Hand-over note after the customer visit

The customer makes small gearmotors, wheels and brackets for hobby builders. They now want a school product: a palm-sized, battery-driven walking robot kit with a friendly face, which a pupil finishes in one lesson and then watches step across the desk. They plan 200,000 a year, and would sooner fill their own lines than buy assemblies in.

**What it must do**
- Walk straight ahead at 15 mm/s or more on a smooth, dry desk. It need not steer or carry anything. Wherever it is switched off, it stays standing.
- Run on ordinary dry cells at 3 V and 0.5 W, for 4 hours a set.
- Stay within 85 mm across and 90 mm high at every point of its step, to suit the classroom trays, and weigh no more than 80 g with cells.
- Take a child pressing on its head: 10 N at the rearmost point it stands on.
- Leave the pupils nothing that needs a tool or solder.

**What it must fit**
- The drive will be reused in their car kits, so it follows the TT pattern: 22.5 mm wide; a shaft out of both sides, 5.4 mm thick with flats 3.7 mm apart and 37 mm over its ends; two 3 mm mounting holes, 17.5 mm apart and 20.4 mm above the shaft; a 4 mm locating nub on one side, 11.25 mm above the shaft; and a 5 x 2.5 mm end tab.
- Loose pieces should, where possible, work with their 2 mm rods, 5 mm hole pitch and 2 mm round belts.

**Cost:** aim for €1.50 ex works, without cells.

**Shop and suppliers:** stamping, wire forming and heading, turning, moulding with two- and three-plate tools, die cutting, pad printing and hand assembly; suppliers for motors, switches, cell holders, circuit boards, fasteners, springs, cable and packaging.

**Design reasoning**

**1. The drive is the body**

A conventional layout lays the gearmotor on a chassis and adds a post for the face. That means at least two more mouldings and their fastenings, which the €1.50 aim speaks against. I stand the gearmotor upright instead: the gear case is the trunk and the motor is the head. A second motor for steering is not asked for, and its 18 g would take an estimated 70 g to 88 g, over the limit.

The customer makes gearmotors, so the case and gears are made in-house round a bought size 130 motor.

**2. Steps from two off-centre discs**

Linkage legs need a crank, a leg and a guide on each side. A disc driven off its centre does the same work in one piece.

The discs are 36 mm across, on a 10 mm crank, so they reach 10 + 18 = 28 mm below the axle. The foot's sole lies 23.75 mm below it. Each turn therefore lifts the axle 4.25 mm, rocks the body back on its heel and draws it forward. On a 5 mm crank the discs would reach only 23 mm and never touch the desk.

The discs sweep past the foot, so they must stand outside it. Their inner faces are 31.7 mm from the middle and the foot's rim is at 26.75 mm, which leaves 4.95 mm.

**3. Keeping the discs in step**

Plain rods set by eye would leave the discs out of phase, and the robot would waddle. So the 2 mm output pin and both axles have two flats at each end, 1.4 mm apart and 4.3 mm long. On their outer holes the discs can then sit only in phase or half a turn apart, and the instructions must rule out the second.

At stall one jammed disc may take all 28.8 N mm. A ramp leaves 3.9 mm of the flats bearing fully, so the peak pressure there is 3T/(2La²) = 3 x 28.8/(2 x 3.9 x 0.7²), about 23 MPa. That is easy for acetal, which yields at about 60 MPa, but nearer the limit in the polypropylene discs, at about 30 MPa. A jammed disc is to be tested; if its seat gives, the flats must be longer.

**4. 48 to 1 inside 22.5 mm**

- **Ratio.** The motor runs free at 5,300 rpm, so 48:1 gives 110 rpm. A stride of about 14 mm a turn is my friction estimate. A 120:1 train would give 44 rpm and 10 mm/s, which is too slow.
- **Torque.** At the 80 g limit, all the weight on the discs at full crank takes 0.78 N x 10 mm = 7.8 N mm. Friction of 0.3 at 28 mm adds 6.6 N mm. The motor's 1 N mm x 48 x 0.6 gives 28.8 N mm at stall, twice the sum. The fuse's 1.2 ohm in line with the motor's 3/0.4 = 7.5 ohm leaves 28.8 x 7.5/8.7 = 24.8 N mm, 1.7 times the sum. The parts are reckoned with the full 28.8.
- **Layout.** A single worm wheel of 48 teeth at module 0.5 would be 24 mm across, wider than the case. I use a 10-tooth pinion on a 30-tooth crown gear, then 9:36, 15:30 and 15:30. Each spur pair adds up to 45 teeth, so all three share two axes 11.25 mm apart.
- **Teeth.** At stall the last mesh carries 28.8/7.5 = 3.8 N. On a 2 mm face that is 3.8/(2 x 0.5 x 0.3), about 13 MPa.
- **Crown gear.** The pinion pushes it sideways, so a rib of the left case stands 0.1 mm behind its mesh.
- **Bearings.** The shaft ends run in plain holes in the case. At 110 rpm ball bearings would be money wasted.

**5. A foot that takes a child's push**

The foot is a round wheel with eight paddles, one of them pointing straight back as the heel. It can go on either way round. The heel bears 24.6 mm behind the axle. Cells and holder weigh 27 g and sit 19 mm behind it, which moves the centre of mass back by about 27 x 19/70 = 7.3 mm.

When the robot leans back, a straight push on the head is shared about equally between heel and discs. So 10 N on the heel goes with 5 N on each disc.

- **Tab.** It sees 10 x 24.6 = 246 N mm, or about 25 MPa across its 5 mm width. It belongs wholly to the left case half, since a tab split at the seam would be two thin leaves.
- **Spoke.** One spoke alone, 4 x 2.2 mm, would see 10 x 18.1/3.23 = 56 MPa, too much for polypropylene. The rim shares the load with the other spokes. I estimate 25 MPa, still to be tested. The rim's share has to be worked out first; without it, a spoke would have to be 3.3 mm thick to stay at 25 MPa.
- **Axle.** It is weakest where its inner flats begin, 16.6 mm from the disc's middle. Even without support from the seat's mouth it would see 5 x 16.6/0.55 = 151 MPa there, easy for hard-drawn wire, which bears over 500 MPa.

**6. Cells, switch and wires**

0.5 W at 3 V is 0.17 A, or 0.67 Ah in 4 hours. Two AA cells would do it easily but add about 23 g, and the robot would weigh 93 g. Two alkaline AAA cells fit the mass limit and should hold about 1 Ah at this current.

One loop joins holder, motor and latching switch with three wires. Pupils twist the bare ends through the eyes. There is no circuit board.

Bare lead ends that touch would short the cells and could burn a child. So the holder's supplier solders a resettable fuse between the plus tag and the red lead. It holds 0.5 A and trips at 1 A. With an estimated 1.2 ohm in the fuse and 0.5 ohm in the cells, a short draws 3/1.7 = 1.8 A. A fuse that holds less has more resistance and would take more of the motor's pull.

**7. Materials and moulds**

At 200,000 a year every plastic piece made here is moulded.

- **ABS** for the case and face, because it takes tapping screws and foam tape.
- **Polypropylene** for the discs and foot, because it is tough and lets the push fits bed in.
- **Acetal and nylon** alternate along the gear train, so that no gear meshes with its own material.
- **TPU** for the motor strap. Each leg is moulded 0.4 mm short and so pulls the motor down.

The gates of the compound gears and the output gear stand in sunk webs or on a hub step, clear of the running faces.

**Making**
- Moulded: case halves, strap, pinion, crown gear, two compound gears, output gear, shaft end, discs, foot, face cross.
- Headed from 2 mm wire: gear pin, output pin, two axles.
- Die-cut: six foam pads.
- Bought: motor, switch, holder with leads and fuse, eyes, screws, cells, cable tie, wire.

**Assembly at the works**
1. Put the gear pin in the left half. Press the output pin into the left shaft end and add both.
2. Add the crown gear, the motor with its pinion, and the two compound gears.
3. Press on the output gear, grease the train, close the case and drive two screws.
4. Hook the strap over the motor.
5. Press each axle into an outer hole of its disc, as far as the ledge.

**Assembly by the pupil**
1. Push the discs' axles into the shaft, then push on the foot.
2. Stick on the face, eyes and switch.
3. Load the cells, close the releasable tie and stick on the holder.
4. Twist on the wires. If the robot walks backward, swap the motor's two.

Cells are changed by opening the tie. Opening the case later means pulling off the right disc, unhooking the strap, peeling off pads that bridge the seam and taking out the two screws.

**Check against the brief**
- Width 85 mm: met, 76 mm over the disc bosses.
- Height 90 mm: met. With the axle at 28 mm, the top edge of the face reaches at most 81.5 mm.
- Mass 80 g: estimated at 70 g, to be weighed.
- Speed 15 mm/s: to be tested with fresh cells, missed with part-used ones. At an estimated mean load of 7 N mm, and with the fuse in line, the axle turns at about 110 x (1 - 7/24.8) = 79 rpm, which gives about 18 mm/s. At 2.4 V it turns at 110 x (2.4/3 - 7/24.8) = 57 rpm, which gives 13 mm/s. A faster motor has to be worked out, within the 0.5 W; a lower ratio alone would give less than 15 mm/s at 2.4 V.
- 3 V: met, by two 1.5 V cells in series. 0.5 W and 4 hours: to be tested with real cells.
- Standing when switched off: to be tested at all crank angles.
- 10 N at the heel: to be tested. The foot's spokes are the weak spot.
- Straight walking: to be tested. The heel drags, and grip depends on the desk.
- One lesson: to be timed with a class. If it runs over, the works must take on more of the steps.
- TT pattern: met for width (22.5 mm), holes (3 mm, 17.5 mm apart, 20.4 mm up), nub (4 mm, 11.25 mm up), tab (5 x 2.5 mm) and shaft length (37 mm). Mould draft leaves the shaft's tips about 0.17 mm under size, so fits with the customer's wheels are to be tested.
- No tools or solder: met, provided that the wire ends come stripped and the cable tie comes cut to length. The axles need an estimated push of 40 to 55 N, which is firm for a child and to be tested; if it is too much, the lands in the shaft's seats must grip less. A bare 2 mm wire end would dig into the thumb, so the works press each axle into its disc, and the pupil pushes on the disc instead.
- Rods, pitch and belts: met by the face, by the discs' inner holes and groove, and by the foot's rim holes. In line with the rim's slots, at a radius of 22.3 mm, holes 10 mm apart between the paddles would stand 7.4 mm apart across them. At 19.26 mm they stand 2 x 19.26 x sin 15.04° = 10 mm apart between the paddles and 2 x 19.26 x sin 7.46° = 5 mm across them. The windows end at 17 mm, which leaves 1.26 mm of web inside the holes.
- €1.50: not costed, and open until parts, moulds and labour are priced. The case as frame, one motor, plain bearings and the missing circuit board serve it.
- Other weak spots: a jammed motor draws 0.4 A or less, which the fuse lets pass, so it gets warm until it is switched off. With the fuse in line that is 0.34² x 7.5 = 0.9 W of heat, and how hot the can becomes has to be worked out and measured. The fuse's resistance costs some speed and stall torque, so whether the motor still lifts the robot on to its discs is to be tested. After a short the fuse itself stays hot until the ends are parted; how fast it trips and how hot it is to the touch are to be tested too. The plus tag and the link strip are bare, and the fuse doesn't guard them: the black lead's loose end would short both cells at the tag, or one at the strip, with 3/0.5 = 6 A either way, and could burn a child. A child can take the cells out by hand: guarding them is missed, and toy-safety rules still need an assessment. The open holder and its tie must give way to one with a lid that opens by hand, but only with two movements at once, and with walls that cover the tags and the link strip; its size and mass have to be worked out.

The assembly steps above and the model that follows don't have this holder yet, and it holds up the release.

design.py (build123d, millimetres) builds the pieces and their assembly, and ends with product, the parts list, where each made piece names the folder of its shop programs. Its other words: bodies: what moves as one, the first standing still; joins: how the copies of a body hold; joints: a tree, each at 0 in the pose drawn; flexible: thin and springy; rattles: tumbles in a closed room; stops: copies that meet at the end of a range; couples: gears, screws, belts and cables; springs: their two ends; cables: drawn only; order: each copy with the way it comes from, and how far; show: about six seconds of the product at work; in_place: wound, tied or threaded where it sits; yearly: how many are made in a year; spec: the ratings, loads, sizes and flows of such a product; drives: what moves each axis; balances: it walks, flies, swims or balances. Part 1 of 2:

FILE: design.py
"""Walking robot science kit: an upright gearmotor that steps along on two off-centre discs."""
from functools import cache
from math import acos, asin, atan2, cos, degrees, hypot, pi, radians, sin, tan

from build123d import *


# Sizes are in the body's frame: the origin is the middle of the axle, the face looks to -x, the robot's left is -y.
DRAFT = 0.6
LEAD_IN = 0.3

# Gear case; the shaft, the mounting holes and the tab's section are those of the TT gearmotor standard
CASE_W, CASE_H, CASE_HALF, CASE_R, CASE_WALL, CASE_EDGE = 22.5, 37, 9.4, 4.5, 1.2, 0.8
CASE_BOTTOM = -CASE_W / 2
CASE_TOP = CASE_BOTTOM + CASE_H
CASE_INSIDE = CASE_HALF - CASE_WALL
MOUNT_D, MOUNT_X, MOUNT_Z = 3, 8.75, 20.4
SCREW_D, SCREW_L, SCREW_HEAD_D, SCREW_HEAD_H, SCREW_X, SCREW_Z, SCREW_SINK = 2, 14, 3.8, 1.66, 6.5, 23.1, 2
RECESS_R, RECESS_WALL = SCREW_HEAD_D / 2 + 0.1, 0.9  # the wall between a screw's recess and the gear room
PEG_D, PEG_L, PEG_PLAY = 1.6, 2.5, 0.1
TOP_PEG, PEG_HOLE = (9.1, 23.8), 2.2
LOW_PEG = (8.5, -8.5)
TOP_BLOCK, BLOCK_R = (4.3, 18), 1.8  # inner corner of the upper bosses
NUB_D, NUB_H, BEARING_D, BEARING_H = 4, 1.9, 7.6, 0.3
DIMPLE_D, DIMPLE, DIMPLE_Z = 1.4, 0.2, 19
TAB_W, TAB_T, TAB_R, TAB_BLEND = 5, 2.5, 0.5, 0.8
TAB_L, TAB_HOLE, TAB_HOLE_AT, TAB_ROOT_W = 8.5, 2, 3.8, 9  # the tab reaches down through the foot's web, and its root stands in both halves
NECK_R, NECK_FRONT, NECK_HALF, NECK_TOP = 11.6, 11.15, 8.8, 37.3
HOOK_W, HOOK_Z, HOOK_T, HOOK_LIP, HOOK_OUT = 4.4, 32.2, 1.3, 1.1, 2.4

# Motor, size 130
MOTOR_R, MOTOR_HALF, CAN_L, CAN_WALL, MOTOR_L, MOTOR_PLAY = 10, 7.5, 19.5, 0.6, 25, 0.05
NOSE_D, NOSE_L, TAIL_D, TAIL_L = 6, 1.6, 10, 2
ROTOR_D, ROTOR_OUT, ROTOR_TOP = 2, 9.5, 28
CORE_R, CORE_FROM, CORE_L, POLES = 6.3, 5, 9, 3
COMMUTATOR_D, COMMUTATOR_FROM, COMMUTATOR_L = 3.6, 18, 5.2
BRUSH_T, BRUSH_H, BRUSH_Z = 0.3, 2, 21.8
BRUSH_PATH = [(COMMUTATOR_D / 2 + BRUSH_T / 2, 2), (COMMUTATOR_D / 2 + BRUSH_T / 2, -4), (5.2, -6.6), (6.4, -11.6)]
TERMINAL_EYE = (6.15, -10.6)
CAP_WALL, CAP_ROOM_H, BRUSH_HOLDER_W = 1.2, 4, 8.4

# Strap
STRAP_T, STRAP_W, STRAP_BEND, STRAP_RING_D, STRAP_RING_H = 1.2, 8.4, 3, 14.4, 1.8
STRAP_PAD_W, STRAP_PAD_FROM, STRAP_PAD_TO, STRAP_WINDOW_H = 12.5, 29.8, 38.5, 4.2
STRAP_MARKS, MARK_DEPTH = [(0, 40, 4.4), (-4.2, 33.5, 2), (4.2, 33.5, 2)], 0.1  # round marks on each leg: x, z and diameter
STRAP_STRETCH = 0.4  # each leg is moulded this much short of its hook, and so pulls the motor down
MOTOR_TOP = CASE_TOP + MOTOR_L

# Gear train, 48 to 1; teeth and profile shift of each wheel
MODULE, PRESSURE, BACKLASH = 0.5, radians(20), 0.12
LONG_TEETH = 0.25  # modules added to the wheels' tips and the pinions' roots, to keep the meshes across all play
PINION, CROWN_TEETH = (10, 0.2), 30
CROWN_PINION, BIG_WHEEL = (9, 0.45), (36, -0.45)
SMALL_WHEEL, MID_WHEEL = (15, 0.2), (30, -0.2)
PIN_Z = MODULE * (SMALL_WHEEL[0] + MID_WHEEL[0]) / 2
RATIO = CROWN_TEETH / PINION[0] * BIG_WHEEL[0] / CROWN_PINION[0] * (MID_WHEEL[0] / SMALL_WHEEL[0]) ** 2
PINION_L, PINION_CAP, PINION_BORE = 5, 0.8, 1.95  # pressed on the plain motor shaft as far as its closed end
CROWN_IN, CROWN_OUT, CROWN_D = 7.3, 8.2, 16.6
CROWN_ROOT, CROWN_TIP, CROWN_TAPER = -3.25, -2, 0.1  # along y; the tips fall off outward
CROWN_PLAY, BACKING_T = 0.1, 0.8  # the crown gear can give way this far, to a rib behind its mesh
CROWN_Y, FIRST_Y, SECOND_Y, OUTPUT_Y = -4.45, -0.9, 3.5, 5.85  # where each gear starts along y
FACE_W, HUB_D, END_PLAY = 2, 4.2, 0.15
WEB_IN, WEB_RIM, WEB_SINK = 3, 2, 0.6  # a wheel's web is sunk between hub and rim, and the gates' stubs stand in there
STEP_D, THRUST_D = 6, 3.6  # the second gear's stubs stand on a step of its hub, as far behind the thrust face
CROWN_END, FIRST_END, GEAR_END = 1.7, 5.55, CASE_INSIDE - END_PLAY
PIN_D, PIN_CHAMFER, GEAR_PIN_L, GEAR_PIN_Y, OUTPUT_PIN_L = 2, 0.2, 18, -8.4, 23
RUN_BORE, PIN_SEAT, PIN_GRIP = 2.15, 2.05, 0.04
KEY_FLATS, KEY_L, KEY_RAMP = 1.4, 4.3, 0.4  # two flats on each end of the output pin and the axles carry the torque and keep the discs in phase
PUSH_PLAY, LAND_W, LAND_RAMP = 0.05, 0.4, 0.5  # an axle's seats have play, and grip it with four narrow lands
LAND_GRIP, SHAFT_LAND_L, DISC_LAND_L = 0.08, 1.5, 2.5  # the lands are this tight across and this long; the axle crushes them, with a push of 40 to 55 N
SHAFT_D, SHAFT_FLATS, SHAFT_END, FLAT_FROM, SHAFT_HOLE = 5.4, 3.7, 18.5, 10.4, 5.6
COLLAR_D, COLLAR_T = 7.6, 1.1

# Legs
DISC_D, DISC_Y, RIM_W, RIM_BORE, FLANGE_T, GROOVE_DEPTH = 36, 31.7, 4, 31, 0.9, 1.2
RIM_EDGE, WEB_T, DISH_R, DISH_DEPTH, RIB_T, RIB_H = 0.3, 1.1, 13, 0.7, 1, 3.5
BOSS_D, BOSS_H, BOSS_EDGE, DISC_HUB_D, BOSS_PITCH, DISC_RING_D, DISC_BORE = 3.8, 6.3, 0.25, 6.6, 5, 5.8, 1.95
CRANK = 2 * BOSS_PITCH
DISC_ARMS = 4
INNER_BOSSES, OUTER_BOSSES = ([Rot(0, 0, 360 * k / DISC_ARMS) * Pos(0, r) for k in range(DISC_ARMS)] for r in (BOSS_PITCH, CRANK))
AXLE_STOP, STOP_T, STOP_HOLE = 5.1, 0.8, 1  # the axle ends on a ledge in whichever outer boss takes it
AXLE_L = 24
AXLE_FROM = DISC_Y + AXLE_STOP - AXLE_L
CRANK_ANGLE = 360 / MID_WHEEL[0]  # the discs' centres stand behind the axle by one tooth of the output gear

# Foot
FOOT_Z, FOOT_D, FOOT_T, FOOT_RIDGES, RIDGE_DEPTH = -19, 53.5, 1.5, 150, 0.25
PADDLES, PADDLE_IN, PADDLE_OUT, PADDLE_H, PADDLE_T, PADDLE_R = 8, 10, 25.4, 9.5, 1.5, 0.8  # one paddle points straight back: it is the heel
SPOKE_T, FOOT_CENTRE_R, WINDOW_OUT = 2.2, 6.5, 17
SPOKE_W, SPOKE_OUT = 4, PADDLE_IN + 2  # a spoke keeps its thickness over its whole width until it is inside its paddle
FOOT_SLOT_R, FOOT_SLOT = 22.3, (2.2, 5.6)
FOOT_HOLE_R, FOOT_HOLE_ANGLE = 19.26, 15.04  # the holes stand 10 mm apart between two paddles and 5 mm apart across one
FOOT_HUB_D, FOOT_HUB_H, FOOT_HUB_LOW, FOOT_BOSS_D, FOOT_BOSS_H = 6.7, 5.4, 2, 4.2, 4.5
SOCKET_FLOOR, SOCKET_LEAD = CASE_BOTTOM - TAB_L - FOOT_Z, 0.15
CRUSH, CRUSH_R, CRUSH_L, CRUSH_PITCH = 0.07, 0.4, 5, 3  # ribs in the socket, which take a push of about 25 N

# Face
TAPE_T, TAPE_R = 1, 0.5
STUCK_X = NECK_FRONT + TAPE_T
FACE_Z, CROSS_W, CROSS_H, CROSS_ARM, CROSS_T, CROSS_PITCH, KIT_HOLE = 39.2, 40, 25, 10, 1.6, 5, 2
CROSS_SINK_D, CROSS_SINK = 3.5, 0.6
EYE_D, EYE_Y, EYE_Z, EYE_BACK, EYE_H, DOME_D, DOME_T, PUPIL_D, PUPIL_T = 15, 11.4, 39.6, 0.6, 4.4, 14, 0.3, 9, 0.4
DOME_SIDE = 1.2
PUPIL_DROP = (DOME_D - PUPIL_D) / 2 - DOME_T - 0.1
FACE_TAPE, FACE_TAPE_Z = (9.8, 22.5), 38.7
EYE_TAPE, SWITCH_TAPE = (11, 9), (12, 17)
HOLDER_TAPE, HOLDER_TAPE_Z = (18, 8), 35.2
BACK_TAPE_Z = 14  # a second pad stands upright on the case

# Latching push switch, size 1812
SWITCH_Z, SWITCH_W, SWITCH_H, SWITCH_T, SWITCH_SEAM, SWITCH_NOTCH = 10.2, 12, 18, 5.9, 3, 5
SWITCH_RING_D, SWITCH_RING_H, BUTTON_D, BUTTON_TOP = 9, 0.9, 5, 9
SWITCH_BORE, SWITCH_FLOOR, SWITCH_ROOF, TRAVEL = 7, 0.8, 6.1, 1.5
LUG_T, LUG_NECK, LUG_W, LUG_L, LUG_BEND = 0.3, 2.2, 4.2, 5.2, 52
LUG_JOGGLE = [(9.8, 0), (10.9, -1)]  # along the lug and forward, from the seam
CONTACT_Z = SWITCH_SEAM + LUG_T + TRAVEL

# Stock holder with leads for two AAA cells (IEC R03, 10.5 x 44.5 at most), in the middle of the back
HOLDER_Z, HOLDER_W, HOLDER_L, HOLDER_D, HOLDER_CHAMFER = 21.1, 24.8, 53, 10.8, 1.5
HOLDER_WALL, HOLDER_END, HOLDER_LOW, CLIP_H, CLIP_FROM, CLIP_TO = 1.1, 1.7, 5.7, 10.4, -12.8, 6.9
BARB, BARB_L, BARB_UP, DIVIDER_T = 0.45, 8, 3, 0.9  # a cell passes between the divider and a barb, which gives way by BARB
CELL_D, CELL_L, CELL_NUB_D, CELL_NUB, CELL_Y = 10.3, 44.3, 3.7, 1.2, 5.85
CRADLE_H, CRADLE_T, CRADLE_PITCH = 0.6, 0.9, 30  # ribs under the cells
CELL_UP = HOLDER_WALL + CRADLE_H + CELL_D / 2
CHANNEL, CHANNEL_Y = HOLDER_WALL + 1.3, 1.4  # the black lead runs beside the divider, this far from the holder's back and middle
STRIP_T, STRIP_W, TAG_D, TAG_EYE = 0.3, 5.2, 2.2, 0.8
TAG_L, TAG_ANGLE = hypot(CELL_Y - CHANNEL_Y, CELL_UP - CHANNEL), degrees(atan2(CELL_UP - CHANNEL, CELL_Y - CHANNEL_Y))
PLUS_TAG_ANGLE = 60  # turned aside, clear of the minus tag
FUSE_D, FUSE_T = 7.4, 3  # resettable, holds 0.5 A
RIVET_D, RIVET_BORE, RIVET_HOLE, RIVET_HEAD_D, RIVET_FLANGE, RIVET_ROLL = 2, 1.5, 2.1, 4, 0.25, 0.4  # hollow rivets
RIVET_GRIP, PLUS_H = HOLDER_END + STRIP_T, 0.8
RAMP_H, RAMP_FROM = PLUS_H - 0.1, RIVET_HEAD_D / 2  # a cell's pip rides up a ramp on to the plus rivet's dome
SPRING_WIRE, SPRING_COILS, SPRING_FREE = 0.5, 4, 7.5  # 1.1 N/mm, so 3.3 N on the cell
SPRING_EYE_R, SPRING_BASE_R, SPRING_TIP_R = 1.3, 3.3, 1.7
ROOM = HOLDER_L / 2 - HOLDER_END
SPRING_L = 2 * ROOM - PLUS_H - CELL_L
WIRE_D, CORE_D = 1.3, 0.5
TIE_Z, TIE_W, TIE_T, TIE_HEAD, TIE_PITCH = 29.6, 2.5, 0.9, 4.2, 1
LEAD_AT = (HOLDER_W / 2 + 0.7, 8.6)  # where the red lead lies under the tie, across and behind the holder's back
TIE_KNEE = (LEAD_AT[0] + 1.1, LEAD_AT[1] + 0.7)

# The robot leans back until both discs and the rear paddle stand on the floor.
HEEL_DOWN = PADDLE_H / 2 - PADDLE_R - FOOT_Z - CRANK * cos(radians(CRANK_ANGLE))
HEEL_BACK = PADDLE_OUT - PADDLE_R - CRANK * sin(radians(CRANK_ANGLE))
LEAN = degrees(asin((DISC_D / 2 - PADDLE_R) / hypot(HEEL_DOWN, HEEL_BACK)) - atan2(HEEL_DOWN, HEEL_BACK))
AXLE_HEIGHT = DISC_D / 2 + CRANK * cos(radians(CRANK_ANGLE - LEAN))

LOW = (Align.CENTER, Align.CENTER, Align.MIN)
HIGH = (Align.CENTER, Align.CENTER, Align.MAX)


def pair(x, y):
    return [(x, y), (-x, y)]


def level(z):
    return Plane.XY.offset(z)


def bore(d, mouth, depth, draft=0):
    """A hole along z that runs depth from its mouth, with a lead-in; draft narrows it from there."""
    way, end = (1 if depth > 0 else -1), d / 2 - abs(depth) * tan(radians(draft))
    with BuildPart() as p:
        with BuildSketch(Plane.XZ):
            Polygon((0, mouth), (d / 2 + 0.2, mouth), (d / 2, mouth + way * LEAD_IN), (end, mouth + depth), (0, mouth + depth), align=None)
        revolve(axis=Axis.Z)
    return p.part


def flat_sided(r, half):
    with BuildSketch() as s:
        Circle(r)
        Rectangle(2 * r + 2, 2 * half, mode=Mode.INTERSECT)
    return s.sketch


def keyed_seat(mouth, floor, play, land_l=0):
    """A seat along z for a pin's end, whose flats look along y; a ramp leads them in. With land_l, four lands of that length near the floor grip the pin."""
    depth, half = abs(mouth - floor), (KEY_FLATS + play) / 2
    with BuildPart() as p:
        add(bore(PIN_D + play, depth, -depth))
        with BuildSketch(Plane.YZ):
            Polygon((half, 0), (PIN_D, 0), (PIN_D, KEY_L), (half + KEY_RAMP, KEY_L), (half, KEY_L - KEY_RAMP), align=None)
            mirror(about=Plane.YZ)
        extrude(amount=PIN_D, both=True, mode=Mode.SUBTRACT)
        if land_l:
            land = lambda r: [(r - LAND_GRIP / 2, 0), (PIN_D, 0), (PIN_D, land_l + LAND_RAMP), (r + play, land_l + LAND_RAMP), (r - LAND_GRIP / 2, land_l)]
            with BuildPart(mode=Mode.SUBTRACT):
                with BuildSketch(Plane.XZ):
                    Polygon(*land(PIN_D / 2), align=None)
                revolve(axis=Axis.Z)
                Box(3 * PIN_D, LAND_W, KEY_L, align=LOW, mode=Mode.INTERSECT)
            with BuildSketch(Plane.YZ):
                Polygon(*land(KEY_FLATS / 2), align=None)
                mirror(about=Plane.YZ)
            extrude(amount=LAND_W / 2, both=True, mode=Mode.SUBTRACT)
    return Pos(0, 0, floor) * Rot(0, 0 if mouth > floor else 180, 0) * p.part


# ---------------------------------------------------------------- gear case
# A half lies with its seam on z = 0 and its neck along +y.

def gear_room():
    """The pocket for the gears, between two screw bosses; its round end leaves a thicker wall beside the tab."""
    with BuildPart() as p:
        with BuildSketch():
            Circle(CASE_W / 2 - CASE_WALL)
            Rectangle(CASE_W - 2 * CASE_WALL, CASE_TOP - CASE_WALL, align=(Align.CENTER, Align.MIN))
            with Locations(*pair(TOP_BLOCK[0] + 6, TOP_BLOCK[1] + 6)):
                RectangleRounded(12, 12, BLOCK_R, mode=Mode.SUBTRACT)
        extrude(amount=CASE_INSIDE, taper=DRAFT)
        fillet(p.edges().filter_by(lambda e: e.center().Z > 1), 0.4)
    return p.part


def motor_room():
    """The motor's bed in the neck, and the seat for its nose."""
    with BuildPart() as p:
        extrude(Plane.XZ.offset(-CASE_TOP + 1) * flat_sided(MOTOR_R + MOTOR_PLAY, MOTOR_HALF + MOTOR_PLAY), amount=-MOTOR_L)
        with BuildSketch():
            with Locations((0, CASE_TOP + MOTOR_L / 2 - 0.08)):
                Rectangle(2 * CASE_W, MOTOR_L)
        extrude(amount=CASE_HALF, taper=DRAFT, mode=Mode.INTERSECT)
        with BuildSketch(Plane.XZ.offset(-CASE_TOP - 1)):
            Circle(NOSE_D / 2 + MOTOR_PLAY)
        extrude(amount=CASE_WALL + 2)
    return p.part


def hook_window():
    """The opening in the neck under the hook's lip."""
    with BuildPart() as p:
        with Locations((0, HOOK_Z - HOOK_LIP / 2 - 0.1, MOTOR_HALF - 1)):
            Box(HOOK_W + 0.4, HOOK_LIP + 0.2, NECK_HALF - MOTOR_HALF + STRAP_T + 1.2, align=LOW)
    return p.part


@cache
def case_shell():
    with BuildPart() as neck:
        with BuildSketch(Plane.XZ.offset(-CASE_TOP + 1)):
            Circle(NECK_R)
            Rectangle(2 * NECK_FRONT, 2 * NECK_HALF, mode=Mode.INTERSECT)
        extrude(amount=-MOTOR_L)
        with BuildSketch():
            Rectangle(2 * CASE_W, 2 * NECK_TOP)
        extrude(amount=CASE_HALF, taper=DRAFT, mode=Mode.INTERSECT)
    with BuildPart() as p:
        with BuildSketch() as plan:
            with Locations((0, CASE_BOTTOM + CASE_H / 2)):
                Rectangle(CASE_W, CASE_H)
            fillet(plan.vertices().group_by(Axis.Y)[0], CASE_R)
        extrude(amount=CASE_HALF, taper=DRAFT)
        fillet(p.faces().sort_by(Axis.Z)[-1].edges(), CASE_EDGE)
        add(neck.part)
        # hook for the strap
        with BuildSketch(Plane.YZ):
            lip = NECK_HALF + STRAP_T + 0.2
            Polygon((HOOK_Z, NECK_HALF - 0.5), (HOOK_Z + HOOK_T, NECK_HALF - 0.5), (HOOK_Z + HOOK_T, lip + 0.2), (HOOK_Z + HOOK_T - 0.8, NECK_HALF + HOOK_OUT),
                    (HOOK_Z - HOOK_LIP, NECK_HALF + HOOK_OUT), (HOOK_Z - HOOK_LIP, lip), (HOOK_Z, lip), align=None)
        extrude(amount=HOOK_W / 2, both=True)
        add([gear_room(), motor_room(), hook_window()], mode=Mode.SUBTRACT)
        with Locations((0, 0, CASE_HALF)):
            Cone(BEARING_D / 2, BEARING_D / 2 - BEARING_H, BEARING_H, align=LOW)
        add(bore(SHAFT_HOLE, CASE_INSIDE, CASE_WALL + BEARING_H), mode=Mode.SUBTRACT)
        for x, z in pair(MOUNT_X, MOUNT_Z):
            with BuildSketch():
                with Locations((x, z)):
                    Circle(MOUNT_D / 2)
            extrude(amount=CASE_HALF, taper=-DRAFT, mode=Mode.SUBTRACT)
    return p.part


def peg_seat():
    return bore(PEG_D + PEG_PLAY, 0, PEG_L + LEAD_IN)


def tab_notch():
    """Takes the part of the tab's root that reaches past the seam."""
    with BuildPart() as p:
        with Locations((0, CASE_BOTTOM + 1, 0)):
            Box(TAB_ROOT_W + 2 * PEG_PLAY, 4, TAB_T / 2 + PEG_PLAY, align=LOW)
    return p.part


def dimples(*places):
    """Shallow round marks in a face that looks up."""
    with BuildPart() as p:
        with Locations(*places):
            Cone(DIMPLE_D / 2 - DIMPLE, DIMPLE_D / 2, DIMPLE, align=HIGH)
    return p.part


def make_left_case():
    with BuildPart() as tab:
        with BuildSketch(Plane.XZ.offset(-CASE_BOTTOM - CASE_WALL / 2)):
            RectangleRounded(TAB_W, TAB_T, TAB_R)
        extrude(amount=TAB_L + CASE_WALL / 2)
        chamfer(tab.faces().sort_by(Axis.Y)[0].edges(), LEAD_IN)
        with Locations((0, CASE_BOTTOM - TAB_HOLE_AT)):
            Cylinder(TAB_HOLE / 2, TAB_T, mode=Mode.SUBTRACT)
        # the tab's edges blend into the case
        with BuildSketch():
            with Locations((0, CASE_BOTTOM - TAB_BLEND)):
                Rectangle(TAB_W + 2 * TAB_BLEND, TAB_BLEND + CASE_WALL / 2, align=(Align.CENTER, Align.MIN))
            with Locations(*pair(TAB_W / 2 + TAB_BLEND - 0.02, CASE_BOTTOM - TAB_BLEND + 0.05)):
                Circle(TAB_BLEND, mode=Mode.SUBTRACT)
        extrude(amount=TAB_T / 2 - TAB_R, both=True)
        with BuildSketch():
            Rectangle(TAB_ROOT_W, -CASE_BOTTOM, align=(Align.CENTER, Align.MAX))
            Circle(CASE_W / 2 - CASE_WALL, mode=Mode.SUBTRACT)
        extrude(amount=-TAB_T / 2)
    with BuildPart() as p:
        add([case_shell(), tab.part])
        # boss that carries the gear pin, and the rib that backs the crown gear where the motor's pinion presses on it
        boss_top = CROWN_PLAY - CROWN_Y
        with BuildSketch(level(boss_top)):
            with Locations((0, PIN_Z)):
                Circle(HUB_D / 2)
                Rectangle(BACKING_T, CROWN_D / 2 + 0.2, align=(Align.CENTER, Align.MIN))
        extrude(amount=CASE_INSIDE - boss_top, taper=-DRAFT)
        with Locations((0, PIN_Z)):
            add(bore(PIN_SEAT, boss_top, -GEAR_PIN_Y - boss_top), mode=Mode.SUBTRACT)
        with Locations(*pair(*TOP_PEG), *pair(*LOW_PEG)):
            add(peg_seat(), mode=Mode.SUBTRACT)
        # the lower peg holes core their bosses out
        with Locations(*[(x, z, PEG_L + LEAD_IN) for x, z in pair(*LOW_PEG)]):
            Cone(PEG_D / 2, PEG_D / 2 - 0.06, CASE_INSIDE - PEG_L - LEAD_IN, align=LOW, mode=Mode.SUBTRACT)
        add(dimples(*[(x, z, CASE_HALF) for x, z in ((0, DIMPLE_Z), *pair(*LOW_PEG))]), mode=Mode.SUBTRACT)
        # the upper peg holes are open to the outside
        with Locations(*[(x, z, PEG_L + LEAD_IN) for x, z in pair(*TOP_PEG)]):
            Cone(PEG_HOLE / 2 - 0.08, PEG_HOLE / 2, CASE_HALF - PEG_L - LEAD_IN, align=LOW, mode=Mode.SUBTRACT)
        with Locations(*pair(SCREW_X, SCREW_Z)):
            add(bore(0.82 * SCREW_D, 0, SCREW_L - CASE_HALF + SCREW_SINK + 1.5, DRAFT), mode=Mode.SUBTRACT)
    return p.part


def make_right_case():
    with BuildPart() as pads:  # the wall goes round the screws' recesses inside the gear room
        with BuildSketch(level(CASE_HALF - SCREW_SINK - RECESS_WALL)):
            with Locations(*pair(SCREW_X, SCREW_Z)):
                Circle(RECESS_R + RECESS_WALL)
        extrude(amount=SCREW_SINK + RECESS_WALL, taper=-DRAFT)
        add(gear_room(), mode=Mode.INTERSECT)
    with BuildPart() as p:
        add([case_shell(), pads.part])
        add(tab_notch(), mode=Mode.SUBTRACT)
        # locating nub; the gear pin ends inside it
        with BuildSketch(level(CASE_HALF)):
            with Locations((0, PIN_Z)):
                Circle(NUB_D / 2)
        extrude(amount=NUB_H, taper=DRAFT)
        fillet(p.faces().sort_by(Axis.Z)[-1].edges(), 0.4)
        add(dimples((0, PIN_Z, CASE_HALF + NUB_H)), mode=Mode.SUBTRACT)
        with Locations((0, PIN_Z)):
            add(bore(PIN_SEAT, CASE_INSIDE, GEAR_PIN_Y + GEAR_PIN_L + END_PLAY - CASE_INSIDE), mode=Mode.SUBTRACT)
        with Locations(*pair(*TOP_PEG), *pair(*LOW_PEG)):
            Cylinder(PEG_D / 2, PEG_L, align=HIGH)
        chamfer(p.edges().group_by(Axis.Z)[0], LEAD_IN)
        with Locations(*pair(SCREW_X, SCREW_Z)):
            Cone(SCREW_D / 2 + 0.08, SCREW_D / 2 + 0.18, CASE_HALF, align=LOW, mode=Mode.SUBTRACT)
        # the screws' recesses run into the mounting holes
        with BuildSketch(level(CASE_HALF - SCREW_SINK)):
            for side in (1, -1):
                with Locations((side * SCREW_X, SCREW_Z)):
                    Circle(RECESS_R)
                SlotCenterPoint((side * (SCREW_X + MOUNT_X) / 2, (SCREW_Z + MOUNT_Z) / 2), (side * MOUNT_X, MOUNT_Z), 2.2)
        extrude(amount=SCREW_SINK, mode=Mode.SUBTRACT)
    return p.part


def make_case_screw():
    with BuildPart() as p:
        with BuildSketch(Plane.XZ):
            Polygon((0, -SCREW_L), (0.2, -SCREW_L), (SCREW_D / 2, 1.6 - SCREW_L), (SCREW_D / 2, 0), (SCREW_HEAD_D / 2, 0), (SCREW_HEAD_D / 2, 0.95),
                    (1.3, SCREW_HEAD_H), (0, SCREW_HEAD_H), align=None)
        revolve(axis=Axis.Z)
        with BuildSketch(level(SCREW_HEAD_H)):
            Rectangle(2.1, 0.5)
            Rectangle(0.5, 2.1)
        extrude(amount=-1, mode=Mode.SUBTRACT)
    return p.part


def strap_arch(out):
    """All that lies under the strap (out = 0) or within it (out = its thickness); z = 0 is the motor's shoulder."""
    foot = STRAP_PAD_FROM - MOTOR_TOP
    half = lambda z: NECK_HALF + out + (NECK_TOP - MOTOR_TOP - z) * tan(radians(DRAFT))
    with BuildPart() as p:
        with BuildSketch(Plane.YZ) as s:
            Polygon((half(foot), foot), (half(out), out), (-half(out), out), (-half(foot), foot), align=None)
            fillet(s.vertices().group_by(Axis.Y)[-1], STRAP_BEND + out)
        extrude(amount=STRAP_RING_D, both=True)
    return p.part


def make_strap():
    with BuildPart() as outline:
        with BuildSketch(Plane.XZ) as s:
            with Locations((0, STRAP_PAD_FROM - MOTOR_TOP)):
                Rectangle(STRAP_W, MOTOR_L, align=(Align.CENTER, Align.MIN))
                RectangleRounded(STRAP_PAD_W, STRAP_PAD_TO - STRAP_PAD_FROM, 1, align=(Align.CENTER, Align.MIN))
            with Locations((0, HOOK_Z + STRAP_STRETCH - MOTOR_TOP)):
                Rectangle(HOOK_W + 0.6, STRAP_WINDOW_H - STRAP_STRETCH, align=(Align.CENTER, Align.MIN), mode=Mode.SUBTRACT)
        extrude(amount=CASE_W, both=True)
        with Locations((0, 0, -1)):
            Cylinder(STRAP_RING_D / 2, STRAP_T + 2, align=LOW)
    with BuildPart() as marks:
        with BuildSketch(Plane.XZ):
            for x, z, d in STRAP_MARKS:
                with Locations((x, z - MOTOR_TOP)):
                    Circle(d / 2)
        extrude(amount=CASE_W, both=True)
        add(strap_arch(STRAP_T - MARK_DEPTH), mode=Mode.SUBTRACT)
    with BuildPart() as p:
        add(strap_arch(STRAP_T))
        add([strap_arch(0), marks.part], mode=Mode.SUBTRACT)
        add(outline.part, mode=Mode.INTERSECT)
        # the ring rises toward the motor's tail
        with Locations((0, 0, STRAP_T - 0.3)):
            Cone(STRAP_RING_D / 2 - 0.2, TAIL_D / 2 + 1, STRAP_RING_H - STRAP_T + 0.3, align=LOW)
        Cylinder(TAIL_D / 2 + 0.1, 4 * STRAP_T, mode=Mode.SUBTRACT)
    return p.part


# ---------------------------------------------------------------- motor, sold as a unit
# z = 0 is the can's front face, and the shaft points down.

def can_tabs():
    with BuildPart() as p:
        with Locations((0, 0, CAN_L - 0.5)):
            Cylinder(MOTOR_R, 2.5, align=LOW)
            Cylinder(MOTOR_R - CAN_WALL, 2.5, align=LOW, mode=Mode.SUBTRACT)
        Box(3 * MOTOR_R, 2.6, 3 * MOTOR_L, mode=Mode.INTERSECT)
    return p.part


def make_motor_can():
    with BuildPart() as p:
        extrude(flat_sided(MOTOR_R, MOTOR_HALF), amount=CAN_L)
        fillet(p.faces().sort_by(Axis.Z)[0].edges(), 0.8)
        Cylinder(NOSE_D / 2, NOSE_L, align=HIGH)
        add(can_tabs())
        extrude(level(CAN_WALL) * flat_sided(MOTOR_R - CAN_WALL, MOTOR_HALF - CAN_WALL), amount=CAN_L - CAN_WALL, mode=Mode.SUBTRACT)
        Cylinder(NOSE_D / 2 - CAN_WALL, 2 * NOSE_L, mode=Mode.SUBTRACT)
    return p.part


def make_motor_bush():
    with BuildPart() as p:
        Cylinder(NOSE_D / 2 - CAN_WALL, NOSE_L + CAN_WALL, align=LOW)
        Cylinder(ROTOR_D / 2 + 0.03, NOSE_L + CAN_WALL, align=LOW, mode=Mode.SUBTRACT)
    return p.part


def make_motor_magnet():
    with BuildPart() as p:
        with BuildSketch():
            add(flat_sided(MOTOR_R - CAN_WALL, MOTOR_HALF - CAN_WALL))
            Circle(CORE_R + 0.4, mode=Mode.SUBTRACT)
            Polygon((0, 0), (MOTOR_R, -1.4 * MOTOR_R), (MOTOR_R, 1.4 * MOTOR_R), align=None, mode=Mode.INTERSECT)
        extrude(amount=CORE_L / 2 + 2, both=True)
    return p.part


def brush_outline(side=1):
    with BuildSketch() as s:
        with BuildLine():
            FilletPolyline(*[(side * x, y) for x, y in BRUSH_PATH], radius=1)
        trace(line_width=BRUSH_T)
    return s.sketch


def make_motor_terminal():
    """A terminal and its brush leaf are one strip."""
    with BuildPart() as p:
        extrude(brush_outline(), amount=BRUSH_H / 2, both=True)
        with Locations(Plane(origin=TERMINAL_EYE, z_dir=(1, 0.3, 0))):
            Cylinder(0.55, 1, mode=Mode.SUBTRACT)
    return p.part


def make_brush_holder():
    """The pale insert in the cap's side, between the terminals."""
    with BuildPart() as p:
        with Locations((0, CAP_WALL / 2 - MOTOR_HALF, CAN_L)):
            Box(BRUSH_HOLDER_W, CAP_WALL, CAP_ROOM_H - 0.5, align=LOW)
    return p.part


def make_motor_cap():
    with BuildPart() as p:
        extrude(level(CAN_L) * flat_sided(MOTOR_R, MOTOR_HALF), amount=MOTOR_L - CAN_L)
        fillet(p.faces().sort_by(Axis.Z)[-1].edges(), 1.8)
        with Locations((0, 0, MOTOR_L)):
            Cylinder(TAIL_D / 2, TAIL_L, align=LOW)
        fillet(p.faces().sort_by(Axis.Z)[-1].edges(), 0.5)
        # notches for the can's tabs
        with Locations((0, 0, CAN_L)):
            with Locations(*pair(MOTOR_R + 0.3, 0)):
                Box(2, 3.4, MOTOR_L, align=LOW, mode=Mode.SUBTRACT)
        # brush chamber and rear bearing
        extrude(level(CAN_L) * flat_sided(MOTOR_R - 2.5, MOTOR_HALF - CAP_WALL), amount=CAP_ROOM_H, mode=Mode.SUBTRACT)
        add(make_brush_holder(), mode=Mode.SUBTRACT)
        Cylinder(ROTOR_D / 2 + 0.03, 2 * ROTOR_TOP, mode=Mode.SUBTRACT)
        for side in (1, -1):
            extrude(level(BRUSH_Z) * brush_outline(side), amount=BRUSH_H / 2, both=True, mode=Mode.SUBTRACT)
    return p.part


def make_rotor_shaft():
    with BuildPart() as p:
        with Locations((0, 0, -ROTOR_OUT)):
            Cylinder(ROTOR_D / 2, ROTOR_OUT + ROTOR_TOP, align=LOW)
        chamfer(p.edges().filter_by(GeomType.CIRCLE), LEAD_IN)
        # thrust sleeve
        with Locations((0, 0, CAN_WALL + END_PLAY)):
            Cylinder(1.6, CORE_FROM - CAN_WALL - END_PLAY, align=LOW)
    return p.part


def make_rotor_core():
    with BuildPart() as p:
        with BuildSketch():
            Circle(CORE_R)
            Circle(CORE_R - 0.9, mode=Mode.SUBTRACT)
            with PolarLocations(CORE_R, POLES, start_angle=180 / POLES):
                Rectangle(3, 1.6, mode=Mode.SUBTRACT)
            with PolarLocations(CORE_R / 2 - 0.2, POLES):
                Rectangle(CORE_R - 0.4, 1.6)
            Circle(1.9)
            Circle(ROTOR_D / 2, mode=Mode.SUBTRACT)
        extrude(amount=CORE_L)
    return p.part


def make_rotor_coil():
    with BuildPart() as p:
        with BuildSketch(Plane.YZ.offset(2)):
            RectangleRounded(5.2, CORE_L + 3.6, 1.8)
            Rectangle(1.6, CORE_L, mode=Mode.SUBTRACT)
        extrude(amount=2.7)
    return p.part


def make_commutator():
    with BuildPart() as p:
        Cylinder(COMMUTATOR_D / 2, COMMUTATOR_L, align=LOW)
        Cylinder(COMMUTATOR_D / 2 + 1, 1, align=LOW)
        with PolarLocations(COMMUTATOR_D / 2 + 1, POLES):
            Box(2.6, 0.3, COMMUTATOR_L, align=LOW, mode=Mode.SUBTRACT)
        Cylinder(ROTOR_D / 2, COMMUTATOR_L, align=LOW, mode=Mode.SUBTRACT)
    return p.part


# ---------------------------------------------------------------- gears
# Each gear's axis is z; a wheel has a tooth on +y unless it is turned by half a pitch.

def involute(angle):
    return tan(angle) - angle


def half_tooth(wheel, r):
    """Half the angle that a tooth fills at radius r."""
    teeth, shift = wheel
    pitch_r = MODULE * teeth / 2
    thick = MODULE * (pi / 2 + 2 * shift * tan(PRESSURE)) - BACKLASH / 2
    return thick / (2 * pitch_r) + involute(PRESSURE) - involute(acos(min(pitch_r * cos(PRESSURE) / r, 1)))


def gear_outline(wheel, turn=0, addendum=1, dedendum=1.25):
    """Involute teeth, turned on by a fraction of the pitch."""
    teeth, shift = wheel
    root, tip = (MODULE * (teeth / 2 + shift + k) for k in (-dedendum, addendum))
    start = max(root, MODULE * teeth / 2 * cos(PRESSURE))
    radii = [start + (tip - start) * f for f in (0, 0.15, 0.4, 0.7, 1)]
    with BuildSketch() as s:
        with BuildLine():
            for k in range(teeth):
                at = lambda r, side, n=k: Vector(0, r).rotate(Axis.Z, 360 * (n + turn) / teeth + side * degrees(half_tooth(wheel, r)))
                for side in (-1, 1):
                    Spline(*[at(r, side) for r in radii])
                    if start > root:
                        Line(at(root, side), at(start, side))
                Line(at(tip, -1), at(tip, 1))
                Line(at(root, 1), at(root, -1, k + 1))
        make_face()
    return s.sketch


def wheel_outline(wheel, turn=0):
    return gear_outline(wheel, turn, addendum=1 + LONG_TEETH)


def pinion_outline(wheel, addendum=1):
    return gear_outline(wheel, addendum=addendum, dedendum=1.25 + LONG_TEETH)


def crown_section(r):
    """A crown tooth at radius r: the rack that rolls on the motor's pinion there."""
    rolling = r * PINION[0] / CROWN_TEETH
    slope = tan(acos(min(MODULE * PINION[0] / 2 * cos(PRESSURE) / rolling, 0.97)))
    half = lambda y: rolling * (pi / PINION[0] - half_tooth(PINION, rolling)) - BACKLASH / 2 + (-y - rolling) * slope
    tip = CROWN_TIP - CROWN_TAPER * (r - CROWN_IN) / (CROWN_OUT - CROWN_IN)
    with BuildSketch(Plane.YZ.offset(r)) as s:
        Polygon(*[(side * half(y), y - CROWN_Y) for side, y in ((1, CROWN_ROOT), (1, tip), (-1, tip), (-1, CROWN_ROOT))], align=None)
    return s.sketch


def web_out(wheel):
    """Where a wheel's sunk web meets its rim."""
    return MODULE * wheel[0] / 2 - WEB_RIM


def sunk_web(wheel):
    with BuildPart() as p:
        with BuildSketch(Plane.XZ):
            Polygon((WEB_IN, 0), (web_out(wheel), 0), (web_out(wheel) - LEAD_IN, WEB_SINK), (WEB_IN + LEAD_IN, WEB_SINK), align=None)
        revolve(axis=Axis.Z)
    return p.part


def make_pinion():
    with BuildPart() as p:
        extrude(level(-PINION_CAP) * pinion_outline(PINION), amount=PINION_CAP + PINION_L)
        add(bore(PINION_BORE, PINION_L, -PINION_L), mode=Mode.SUBTRACT)
    return p.part


def make_crown_gear():
    with BuildPart() as tooth:
        loft([crown_section(r) for r in (CROWN_IN, (CROWN_IN + CROWN_OUT) / 2, CROWN_OUT)])
    with BuildPart() as p:
        Cylinder(CROWN_D / 2, CROWN_ROOT - CROWN_Y, align=LOW)
        with PolarLocations(0, CROWN_TEETH, start_angle=90 + 180 / CROWN_TEETH):
            add(tooth.part)
        extrude(level(CROWN_ROOT - CROWN_Y) * pinion_outline(CROWN_PINION, addendum=0.85), amount=CROWN_END - CROWN_ROOT)
        add(bore(RUN_BORE, 0, CROWN_END - CROWN_Y), mode=Mode.SUBTRACT)
    return p.part


def make_first_gear():
    with BuildPart() as p:
        extrude(wheel_outline(BIG_WHEEL), amount=FACE_W)
        extrude(level(FACE_W) * pinion_outline(SMALL_WHEEL), amount=FIRST_END - FIRST_Y - FACE_W)
        add([sunk_web(BIG_WHEEL), bore(RUN_BORE, 0, FIRST_END - FIRST_Y)], mode=Mode.SUBTRACT)
    return p.part


def make_second_gear():
    hub = SECOND_Y - CROWN_END - END_PLAY
    with BuildPart() as p:
        extrude(wheel_outline(MID_WHEEL, turn=0.5), amount=FACE_W)
        extrude(level(FACE_W) * pinion_outline(SMALL_WHEEL), amount=GEAR_END - SECOND_Y - FACE_W)
        Cylinder(STEP_D / 2, hub - WEB_SINK, align=HIGH)
        Cylinder(THRUST_D / 2, hub, align=HIGH)
        add(bore(RUN_BORE, -hub, GEAR_END - SECOND_Y + hub), mode=Mode.SUBTRACT)
    return p.part


def shaft_end(inner):
    """An output shaft end with its collar, from inner outward; z is the distance from the case's seam."""
    with BuildPart() as p:
        with Locations((0, 0, GEAR_END)):
            Cylinder(COLLAR_D / 2, COLLAR_T, align=HIGH)
            Cylinder(SHAFT_D / 2, FLAT_FROM - GEAR_END, align=LOW)
        with BuildSketch(level(GEAR_END - COLLAR_T)):
            Circle(HUB_D / 2 + 0.1)
        extrude(amount=inner - GEAR_END + COLLAR_T, taper=DRAFT)
        extrude(level(FLAT_FROM) * flat_sided(SHAFT_D / 2, SHAFT_FLATS / 2), amount=SHAFT_END - FLAT_FROM, taper=DRAFT)
        chamfer(p.faces().sort_by(Axis.Z)[-1].edges(), 0.2)
    return p.part


def shaft_bores(inner):
    """Blind keyed seats: the output pin is pressed to the bottom of one, and an axle pushed to the bottom of the other."""
    seat, guide = keyed_seat(inner, OUTPUT_PIN_L / 2, -PIN_GRIP), OUTPUT_PIN_L / 2 - inner - 1.5 * KEY_L
    if guide > 0:  # a deep seat grips at its bottom and has draft toward its mouth
        seat += bore(PIN_D - PIN_GRIP + 2 * guide * tan(radians(DRAFT)), inner, guide, DRAFT)
    return [seat, keyed_seat(SHAFT_END, AXLE_FROM, PUSH_PLAY, SHAFT_LAND_L)]


def make_output_gear():
    inner = FIRST_END + END_PLAY
    with BuildPart() as p:
        add(shaft_end(inner))
        extrude(level(OUTPUT_Y) * wheel_outline(MID_WHEEL), amount=FACE_W)
        add([Pos(0, 0, OUTPUT_Y) * sunk_web(MID_WHEEL), *shaft_bores(inner)], mode=Mode.SUBTRACT)
    return p.part


def make_shaft_end():
    inner = END_PLAY - FIRST_Y
    with BuildPart() as p:
        add(shaft_end(inner))
        add(shaft_bores(inner), mode=Mode.SUBTRACT)
    return p.part


def pin(length, keyed=False):
    with BuildPart() as p:
        Cylinder(PIN_D / 2, length, align=LOW)
        chamfer(p.edges().filter_by(GeomType.CIRCLE), PIN_CHAMFER)
        if keyed:  # the flats of both ends lie in line
            with Locations((0, 0, 0), (0, 0, length)), GridLocations(1, KEY_FLATS + PIN_D, 1, 2):
                Box(PIN_D, PIN_D, 2 * KEY_L, mode=Mode.SUBTRACT)
    return p.part


def make_gear_pin():
    return pin(GEAR_PIN_L)


def make_output_pin():
    return pin(OUTPUT_PIN_L, keyed=True)


def make_axle():
    return pin(AXLE_L, keyed=True)


# ---------------------------------------------------------------- legs and foot

def axle_seats():
    """A keyed seat in each outer boss, with its flats square to the crank."""
    seat = keyed_seat(DISH_DEPTH, AXLE_STOP, PUSH_PLAY, DISC_LAND_L)
    return [place * seat for place in OUTER_BOSSES]


def make_disc():
    """A grooved pulley; z = 0 is its inner face."""
    r, web = DISC_D / 2, DISH_DEPTH + WEB_T
    with BuildPart() as p:
        with BuildSketch(Plane.XZ):
            Polygon((0, DISH_DEPTH), (DISH_R - 0.4, DISH_DEPTH), (DISH_R, 0), (r - RIM_EDGE, 0), (r, RIM_EDGE), (r, FLANGE_T), (r - GROOVE_DEPTH, RIM_W / 2 - 0.3),
                    (r - GROOVE_DEPTH, RIM_W / 2 + 0.3), (r, RIM_W - FLANGE_T), (r, RIM_W - RIM_EDGE), (r - RIM_EDGE, RIM_W), (RIM_BORE / 2 + 0.2, RIM_W),
                    (RIM_BORE / 2, RIM_W - 0.2), (RIM_BORE / 2 - (RIM_W - web) * tan(radians(2)), web), (0, web), align=None)
        revolve(axis=Axis.Z)
        with BuildSketch(level(web - 0.2)):
            Rectangle(RIM_BORE + 1, RIB_T)
            Rectangle(RIB_T, RIM_BORE + 1)
        extrude(amount=RIB_H - web + 0.2, taper=2)
        for places, d in (([Pos()], DISC_HUB_D), (INNER_BOSSES + OUTER_BOSSES, BOSS_D)):
            with BuildPart(mode=Mode.PRIVATE) as boss:
                Cone(d / 2 + 0.06, d / 2, BOSS_H - WEB_T, align=LOW)
                fillet(boss.faces().sort_by(Axis.Z)[-1].edges(), BOSS_EDGE)
            add([place * Pos(0, 0, WEB_T) * boss.part for place in places])
        # ring on the inner face
        Cylinder(DISC_RING_D / 2, DISH_DEPTH, align=LOW)
        Cylinder(DISC_RING_D / 2 - 1, DISH_DEPTH, align=LOW, mode=Mode.SUBTRACT)
        with Locations(Pos(), *INNER_BOSSES):
            add(bore(DISC_BORE, DISH_DEPTH, BOSS_H), mode=Mode.SUBTRACT)
        add(axle_seats(), mode=Mode.SUBTRACT)
        with Locations(*OUTER_BOSSES), Locations((0, 0, AXLE_STOP + STOP_T)):
            Cylinder(DISC_BORE / 2, BOSS_H, align=LOW, mode=Mode.SUBTRACT)
            Cylinder(STOP_HOLE / 2, STOP_T, align=HIGH, mode=Mode.SUBTRACT)
    return p.part


def tab_socket():
    """Takes the gear case's tab down to the foot's web, without draft or undercut; the tab crushes four ribs."""
    with BuildPart() as rib:
        with BuildSketch(Plane.XZ):
            Polygon((0, 0), (CRUSH_R, 0), (CRUSH_R, CRUSH_L - LAND_RAMP), (CRUSH_R / 2, CRUSH_L), (0, CRUSH_L), align=None)
        revolve(axis=Axis.Z)
    with BuildPart() as p:
        with BuildSketch(level(SOCKET_FLOOR)):
            RectangleRounded(TAB_W, TAB_T + PUSH_PLAY, TAB_R)
        extrude(amount=FOOT_HUB_H - SOCKET_FLOOR - LEAD_IN)
        extrude(p.faces().sort_by(Axis.Z)[-1], amount=LEAD_IN, taper=-degrees(atan2(SOCKET_LEAD, LEAD_IN)))
        with Locations((0, 0, SOCKET_FLOOR)), GridLocations(CRUSH_PITCH, TAB_T + 2 * (CRUSH_R - CRUSH), 2, 2):
            add(rib.part, mode=Mode.SUBTRACT)
    return p.part


def make_foot():
    """A paddle wheel with a ridged rim; z = 0 is the middle of its web."""
    half = 180 / PADDLES
    with BuildSketch() as window:
        Circle(WINDOW_OUT)
        Circle(FOOT_CENTRE_R + 0.5, mode=Mode.SUBTRACT)
        apex = (SPOKE_W / 2) / sin(radians(half))
        Polygon((apex, 0), (apex + FOOT_D, -FOOT_D * tan(radians(half))), (apex + FOOT_D, FOOT_D * tan(radians(half))), align=None, mode=Mode.INTERSECT)
        fillet(window.vertices(), 0.8)
    with BuildPart() as paddle:
        with BuildSketch():
            with Locations(((PADDLE_IN + PADDLE_OUT) / 2, 0)):
                Rectangle(PADDLE_OUT - PADDLE_IN, PADDLE_T)
        extrude(amount=PADDLE_H / 2, taper=1)
        fillet(paddle.faces().sort_by(Axis.Z)[-1].edges().filter_by(Axis.Y), PADDLE_R)
        fillet(paddle.edges().filter_by(lambda e: e.center().Z > 0.1 and abs(e.center().Y) > 0.1), 0.4)
        mirror(about=Plane.XY)
    with BuildPart() as p:
        with BuildSketch():
            Polygon(*[Vector(FOOT_D / 2 - RIDGE_DEPTH * (k % 2), 0).rotate(Axis.Z, 180 * k / FOOT_RIDGES) for k in range(2 * FOOT_RIDGES)], align=None)
            with PolarLocations(0, PADDLES, start_angle=half):
                add(window.sketch, mode=Mode.SUBTRACT)
            with PolarLocations(FOOT_SLOT_R, PADDLES, start_angle=half):
                RectangleRounded(*FOOT_SLOT, 0.3, mode=Mode.SUBTRACT)
            for side in (1, -1):
                with PolarLocations(FOOT_HOLE_R, PADDLES, start_angle=half + side * FOOT_HOLE_ANGLE):
                    Circle(KIT_HOLE / 2, mode=Mode.SUBTRACT)
        extrude(amount=FOOT_T / 2, both=True)
        with BuildSketch():
            Circle(FOOT_CENTRE_R)
            with PolarLocations(SPOKE_OUT / 2, PADDLES):
                Rectangle(SPOKE_OUT, SPOKE_W)
        extrude(amount=SPOKE_T / 2, both=True)
        with PolarLocations(0, PADDLES):
            add(paddle.part)
        Cone(FOOT_HUB_D / 2 + 0.06, FOOT_HUB_D / 2, FOOT_HUB_H, align=LOW)
        Cone(FOOT_HUB_D / 2, FOOT_HUB_D / 2 + 0.06, FOOT_HUB_LOW, align=HIGH)
        Cone(FOOT_BOSS_D / 2, FOOT_BOSS_D / 2 + 0.06, FOOT_BOSS_H, align=HIGH)
        add(tab_socket(), mode=Mode.SUBTRACT)
        Cylinder(KIT_HOLE / 2, 2 * FOOT_HUB_H, mode=Mode.SUBTRACT)
    return p.part


# ---------------------------------------------------------------- face and switch
# z = 0 is the face that is stuck on, and y is up.

def make_face_cross():
    step = CROSS_PITCH
    with BuildPart() as p:
        with BuildSketch() as s:
            Rectangle(CROSS_W, CROSS_ARM)
            Rectangle(CROSS_ARM, CROSS_H)
            fillet(s.vertices().filter_by(lambda v: abs(v.X) + abs(v.Y) < CROSS_ARM + 0.1), 2)
            fillet(s.vertices().filter_by(lambda v: abs(v.X) > CROSS_W / 2 - 0.1 or abs(v.Y) > CROSS_H / 2 - 0.1), 1.2)
        extrude(amount=CROSS_T, taper=1)
        fillet(p.faces().sort_by(Axis.Z)[-1].edges(), 0.3)
        with BuildSketch():
            with GridLocations(step, 4 * step, 2, 2):
                Circle(KIT_HOLE / 2)
            with Locations(*pair(step, 0), *pair(2 * step, 0), *pair(3 * step, 0)), GridLocations(1, step, 1, 2):
                Circle(KIT_HOLE / 2)
            with Locations((0, step), (0, -step), *pair(1.5 * step, 0), *pair(2.5 * step, 0), *pair(3.5 * step, 0)):
                Circle(KIT_HOLE / 2)
            SlotCenterToCenter(1.2 * step, KIT_HOLE)
        extrude(amount=CROSS_T, mode=Mode.SUBTRACT)
        with BuildSketch(level(CROSS_T)):
            with Locations((0, step), (0, -step)):
                Circle(CROSS_SINK_D / 2)
            SlotCenterToCenter(1.2 * step, CROSS_SINK_D)
        extrude(amount=-CROSS_SINK, mode=Mode.SUBTRACT)
    return p.part


def make_eye_back():
    with BuildPart() as p:
        Cylinder(EYE_D / 2, EYE_BACK, align=LOW)
    return p.part


def make_eye_dome():
    r, h = DOME_D / 2, EYE_H - EYE_BACK
    with BuildPart() as p:
        with BuildSketch(Plane.XZ):
            Rectangle(EYE_D, 2 * DOME_T)
            for less, mode in ((0, Mode.ADD), (DOME_T, Mode.SUBTRACT)):
                Rectangle(2 * (r - less), 2 * DOME_SIDE, mode=mode)
                with Locations((0, DOME_SIDE)):
                    Ellipse(r - less, h - DOME_SIDE - less, mode=mode)
            Rectangle(EYE_D, EYE_H, align=(Align.MIN, Align.MIN), mode=Mode.INTERSECT)
        revolve(axis=Axis.Z)
    return p.part


def make_pupil():
    with BuildPart() as p:
        Cylinder(PUPIL_D / 2, PUPIL_T, align=LOW)
    return p.part


def tape(size):
    with BuildPart() as p:
        with BuildSketch():
            RectangleRounded(*size, TAPE_R)
        extrude(amount=TAPE_T)
    return p.part


def make_face_tape():
    return tape(FACE_TAPE)


def make_eye_tape():
    return tape(EYE_TAPE)


def make_switch_tape():
    return tape(SWITCH_TAPE)


def make_holder_tape():
    return tape(HOLDER_TAPE)


def switch_outline():
    with BuildSketch() as s:
        RectangleRounded(SWITCH_W, SWITCH_H, 1)
        with GridLocations(SWITCH_W, 2 * SWITCH_NOTCH, 2, 2):
            RectangleRounded(1.6, 1.4, 0.4, mode=Mode.SUBTRACT)
    return s.sketch


def make_switch_base():
    with BuildPart() as p:
        extrude(switch_outline(), amount=SWITCH_SEAM)
        chamfer(p.faces().sort_by(Axis.Z)[-1].edges(), 0.1)
        with Locations((0, 0, SWITCH_FLOOR)):
            Cylinder(SWITCH_BORE / 2 - 1.4, SWITCH_SEAM, align=LOW, mode=Mode.SUBTRACT)
    return p.part


def make_switch_cover():
    with BuildPart() as p:
        extrude(level(SWITCH_SEAM) * switch_outline(), amount=SWITCH_T - SWITCH_SEAM)
        fillet(p.faces().sort_by(Axis.Z)[-1].edges(), 0.25)
        with Locations((0, 0, SWITCH_T)):
            Cylinder(SWITCH_RING_D / 2, SWITCH_RING_H, align=LOW)
        fillet(p.faces().sort_by(Axis.Z)[-1].edges(), 0.4)
        Cylinder(BUTTON_D / 2 + 0.1, BUTTON_TOP, align=LOW, mode=Mode.SUBTRACT)
        Cylinder(SWITCH_BORE / 2, SWITCH_ROOF, align=LOW, mode=Mode.SUBTRACT)
        with Locations((0, 0, SWITCH_SEAM)):
            Box(LUG_NECK, SWITCH_H, LUG_T, align=LOW, mode=Mode.SUBTRACT)
    return p.part

def make_switch_button():
    with BuildPart() as p:
        with Locations((0, 0, CONTACT_Z + LUG_T)):
            Cylinder(BUTTON_D / 2, BUTTON_TOP - CONTACT_Z - LUG_T, align=LOW)
            fillet(p.faces().sort_by(Axis.Z)[-1].edges(), 0.5)
            Cylinder(SWITCH_BORE / 2 - 0.1, SWITCH_ROOF - CONTACT_Z - LUG_T, align=LOW)
    return p.part


def make_switch_contact():  # bridges both lugs when the button is in
    with BuildPart() as p:
        Cylinder(SWITCH_BORE / 2 - 0.2, LUG_T, align=LOW)
    return p.part


def lug_eye(bend):
    """Where a lug's eye lies: past the joggle, bent forward by bend."""
    return Pos(0, LUG_JOGGLE[1][0], LUG_JOGGLE[1][1] + LUG_T / 2) * Rot(bend, 0, 0) * Pos(0, LUG_L / 2 + 0.8, 0)


def lug(bend):
    """A switch lug along +y."""
    root = (lug_eye(bend) * Pos(0, 0.3 - LUG_L / 2, 0)).position
    with BuildPart() as p:
        with BuildSketch(Plane.YZ):
            with BuildLine():
                FilletPolyline((SWITCH_BORE / 2 - 1.2, LUG_T / 2), *[(y, z + LUG_T / 2) for y, z in LUG_JOGGLE], (root.Y, root.Z), radius=0.5)
            trace(line_width=LUG_T)
        extrude(amount=LUG_NECK / 2, both=True)
        with BuildSketch(Plane(lug_eye(bend))):
            RectangleRounded(LUG_W, LUG_L, 0.5)
            SlotOverall(3.4, 2.2, rotation=90, mode=Mode.SUBTRACT)
        extrude(amount=LUG_T / 2, both=True)
    return p.part


def make_upper_lug():
    return lug(0)


def make_lower_lug():
    return lug(LUG_BEND)


def coil_spring(outer, wire, length):
    with BuildPart() as p:
        Cylinder(outer / 2, length, align=LOW)
        Cylinder(outer / 2 - wire, length, align=LOW, mode=Mode.SUBTRACT)
    return p.part


def make_switch_spring():
    return coil_spring(3.8, 0.25, CONTACT_Z - SWITCH_FLOOR)


# ---------------------------------------------------------------- cell holder, sold as a unit
# z = 0 is its back, which is stuck to the body, and y is up.

def holder_holes():
    """Holes in both end walls, for the rivets and the black lead."""
    with BuildPart() as p:
        with BuildSketch(Plane.XZ):
            with Locations(*pair(CELL_Y, CELL_UP)):
                Circle(RIVET_HOLE / 2)
            with Locations((-CHANNEL_Y, CHANNEL)):
                Circle(WIRE_D / 2 + 0.2)
        extrude(amount=HOLDER_L / 2 + 1, both=True)
    return p.part


def plus_ramp():
    """Rises from the upper end wall's open edge to the plus rivet's head."""
    with BuildPart() as p:
        with BuildSketch(Plane.YZ.offset(CELL_Y)):
            low, edge = CELL_UP + RAMP_FROM / 2, ROOM + 0.1
            Polygon((edge, low), (edge, HOLDER_D), (ROOM - RAMP_H, CELL_UP + RAMP_FROM), (ROOM - RAMP_H, low), align=None)
        extrude(amount=RIVET_HEAD_D / 2 + 0.5, both=True)
        with BuildSketch(Plane.XZ):
            with Locations((CELL_Y, CELL_UP)):
                Circle(RIVET_HEAD_D / 2 + 0.05)
        extrude(amount=-HOLDER_L, mode=Mode.SUBTRACT)
    return p.part


def cell_room():
    with BuildPart() as p:
        with BuildSketch(level(HOLDER_WALL)):
            Rectangle(HOLDER_W - 2 * HOLDER_WALL - 0.2, 2 * ROOM - 0.1)
        extrude(amount=HOLDER_D, taper=-DRAFT)
        chamfer(p.faces().sort_by(Axis.Z)[0].edges().filter_by(Axis.Y), HOLDER_CHAMFER)
    return p.part
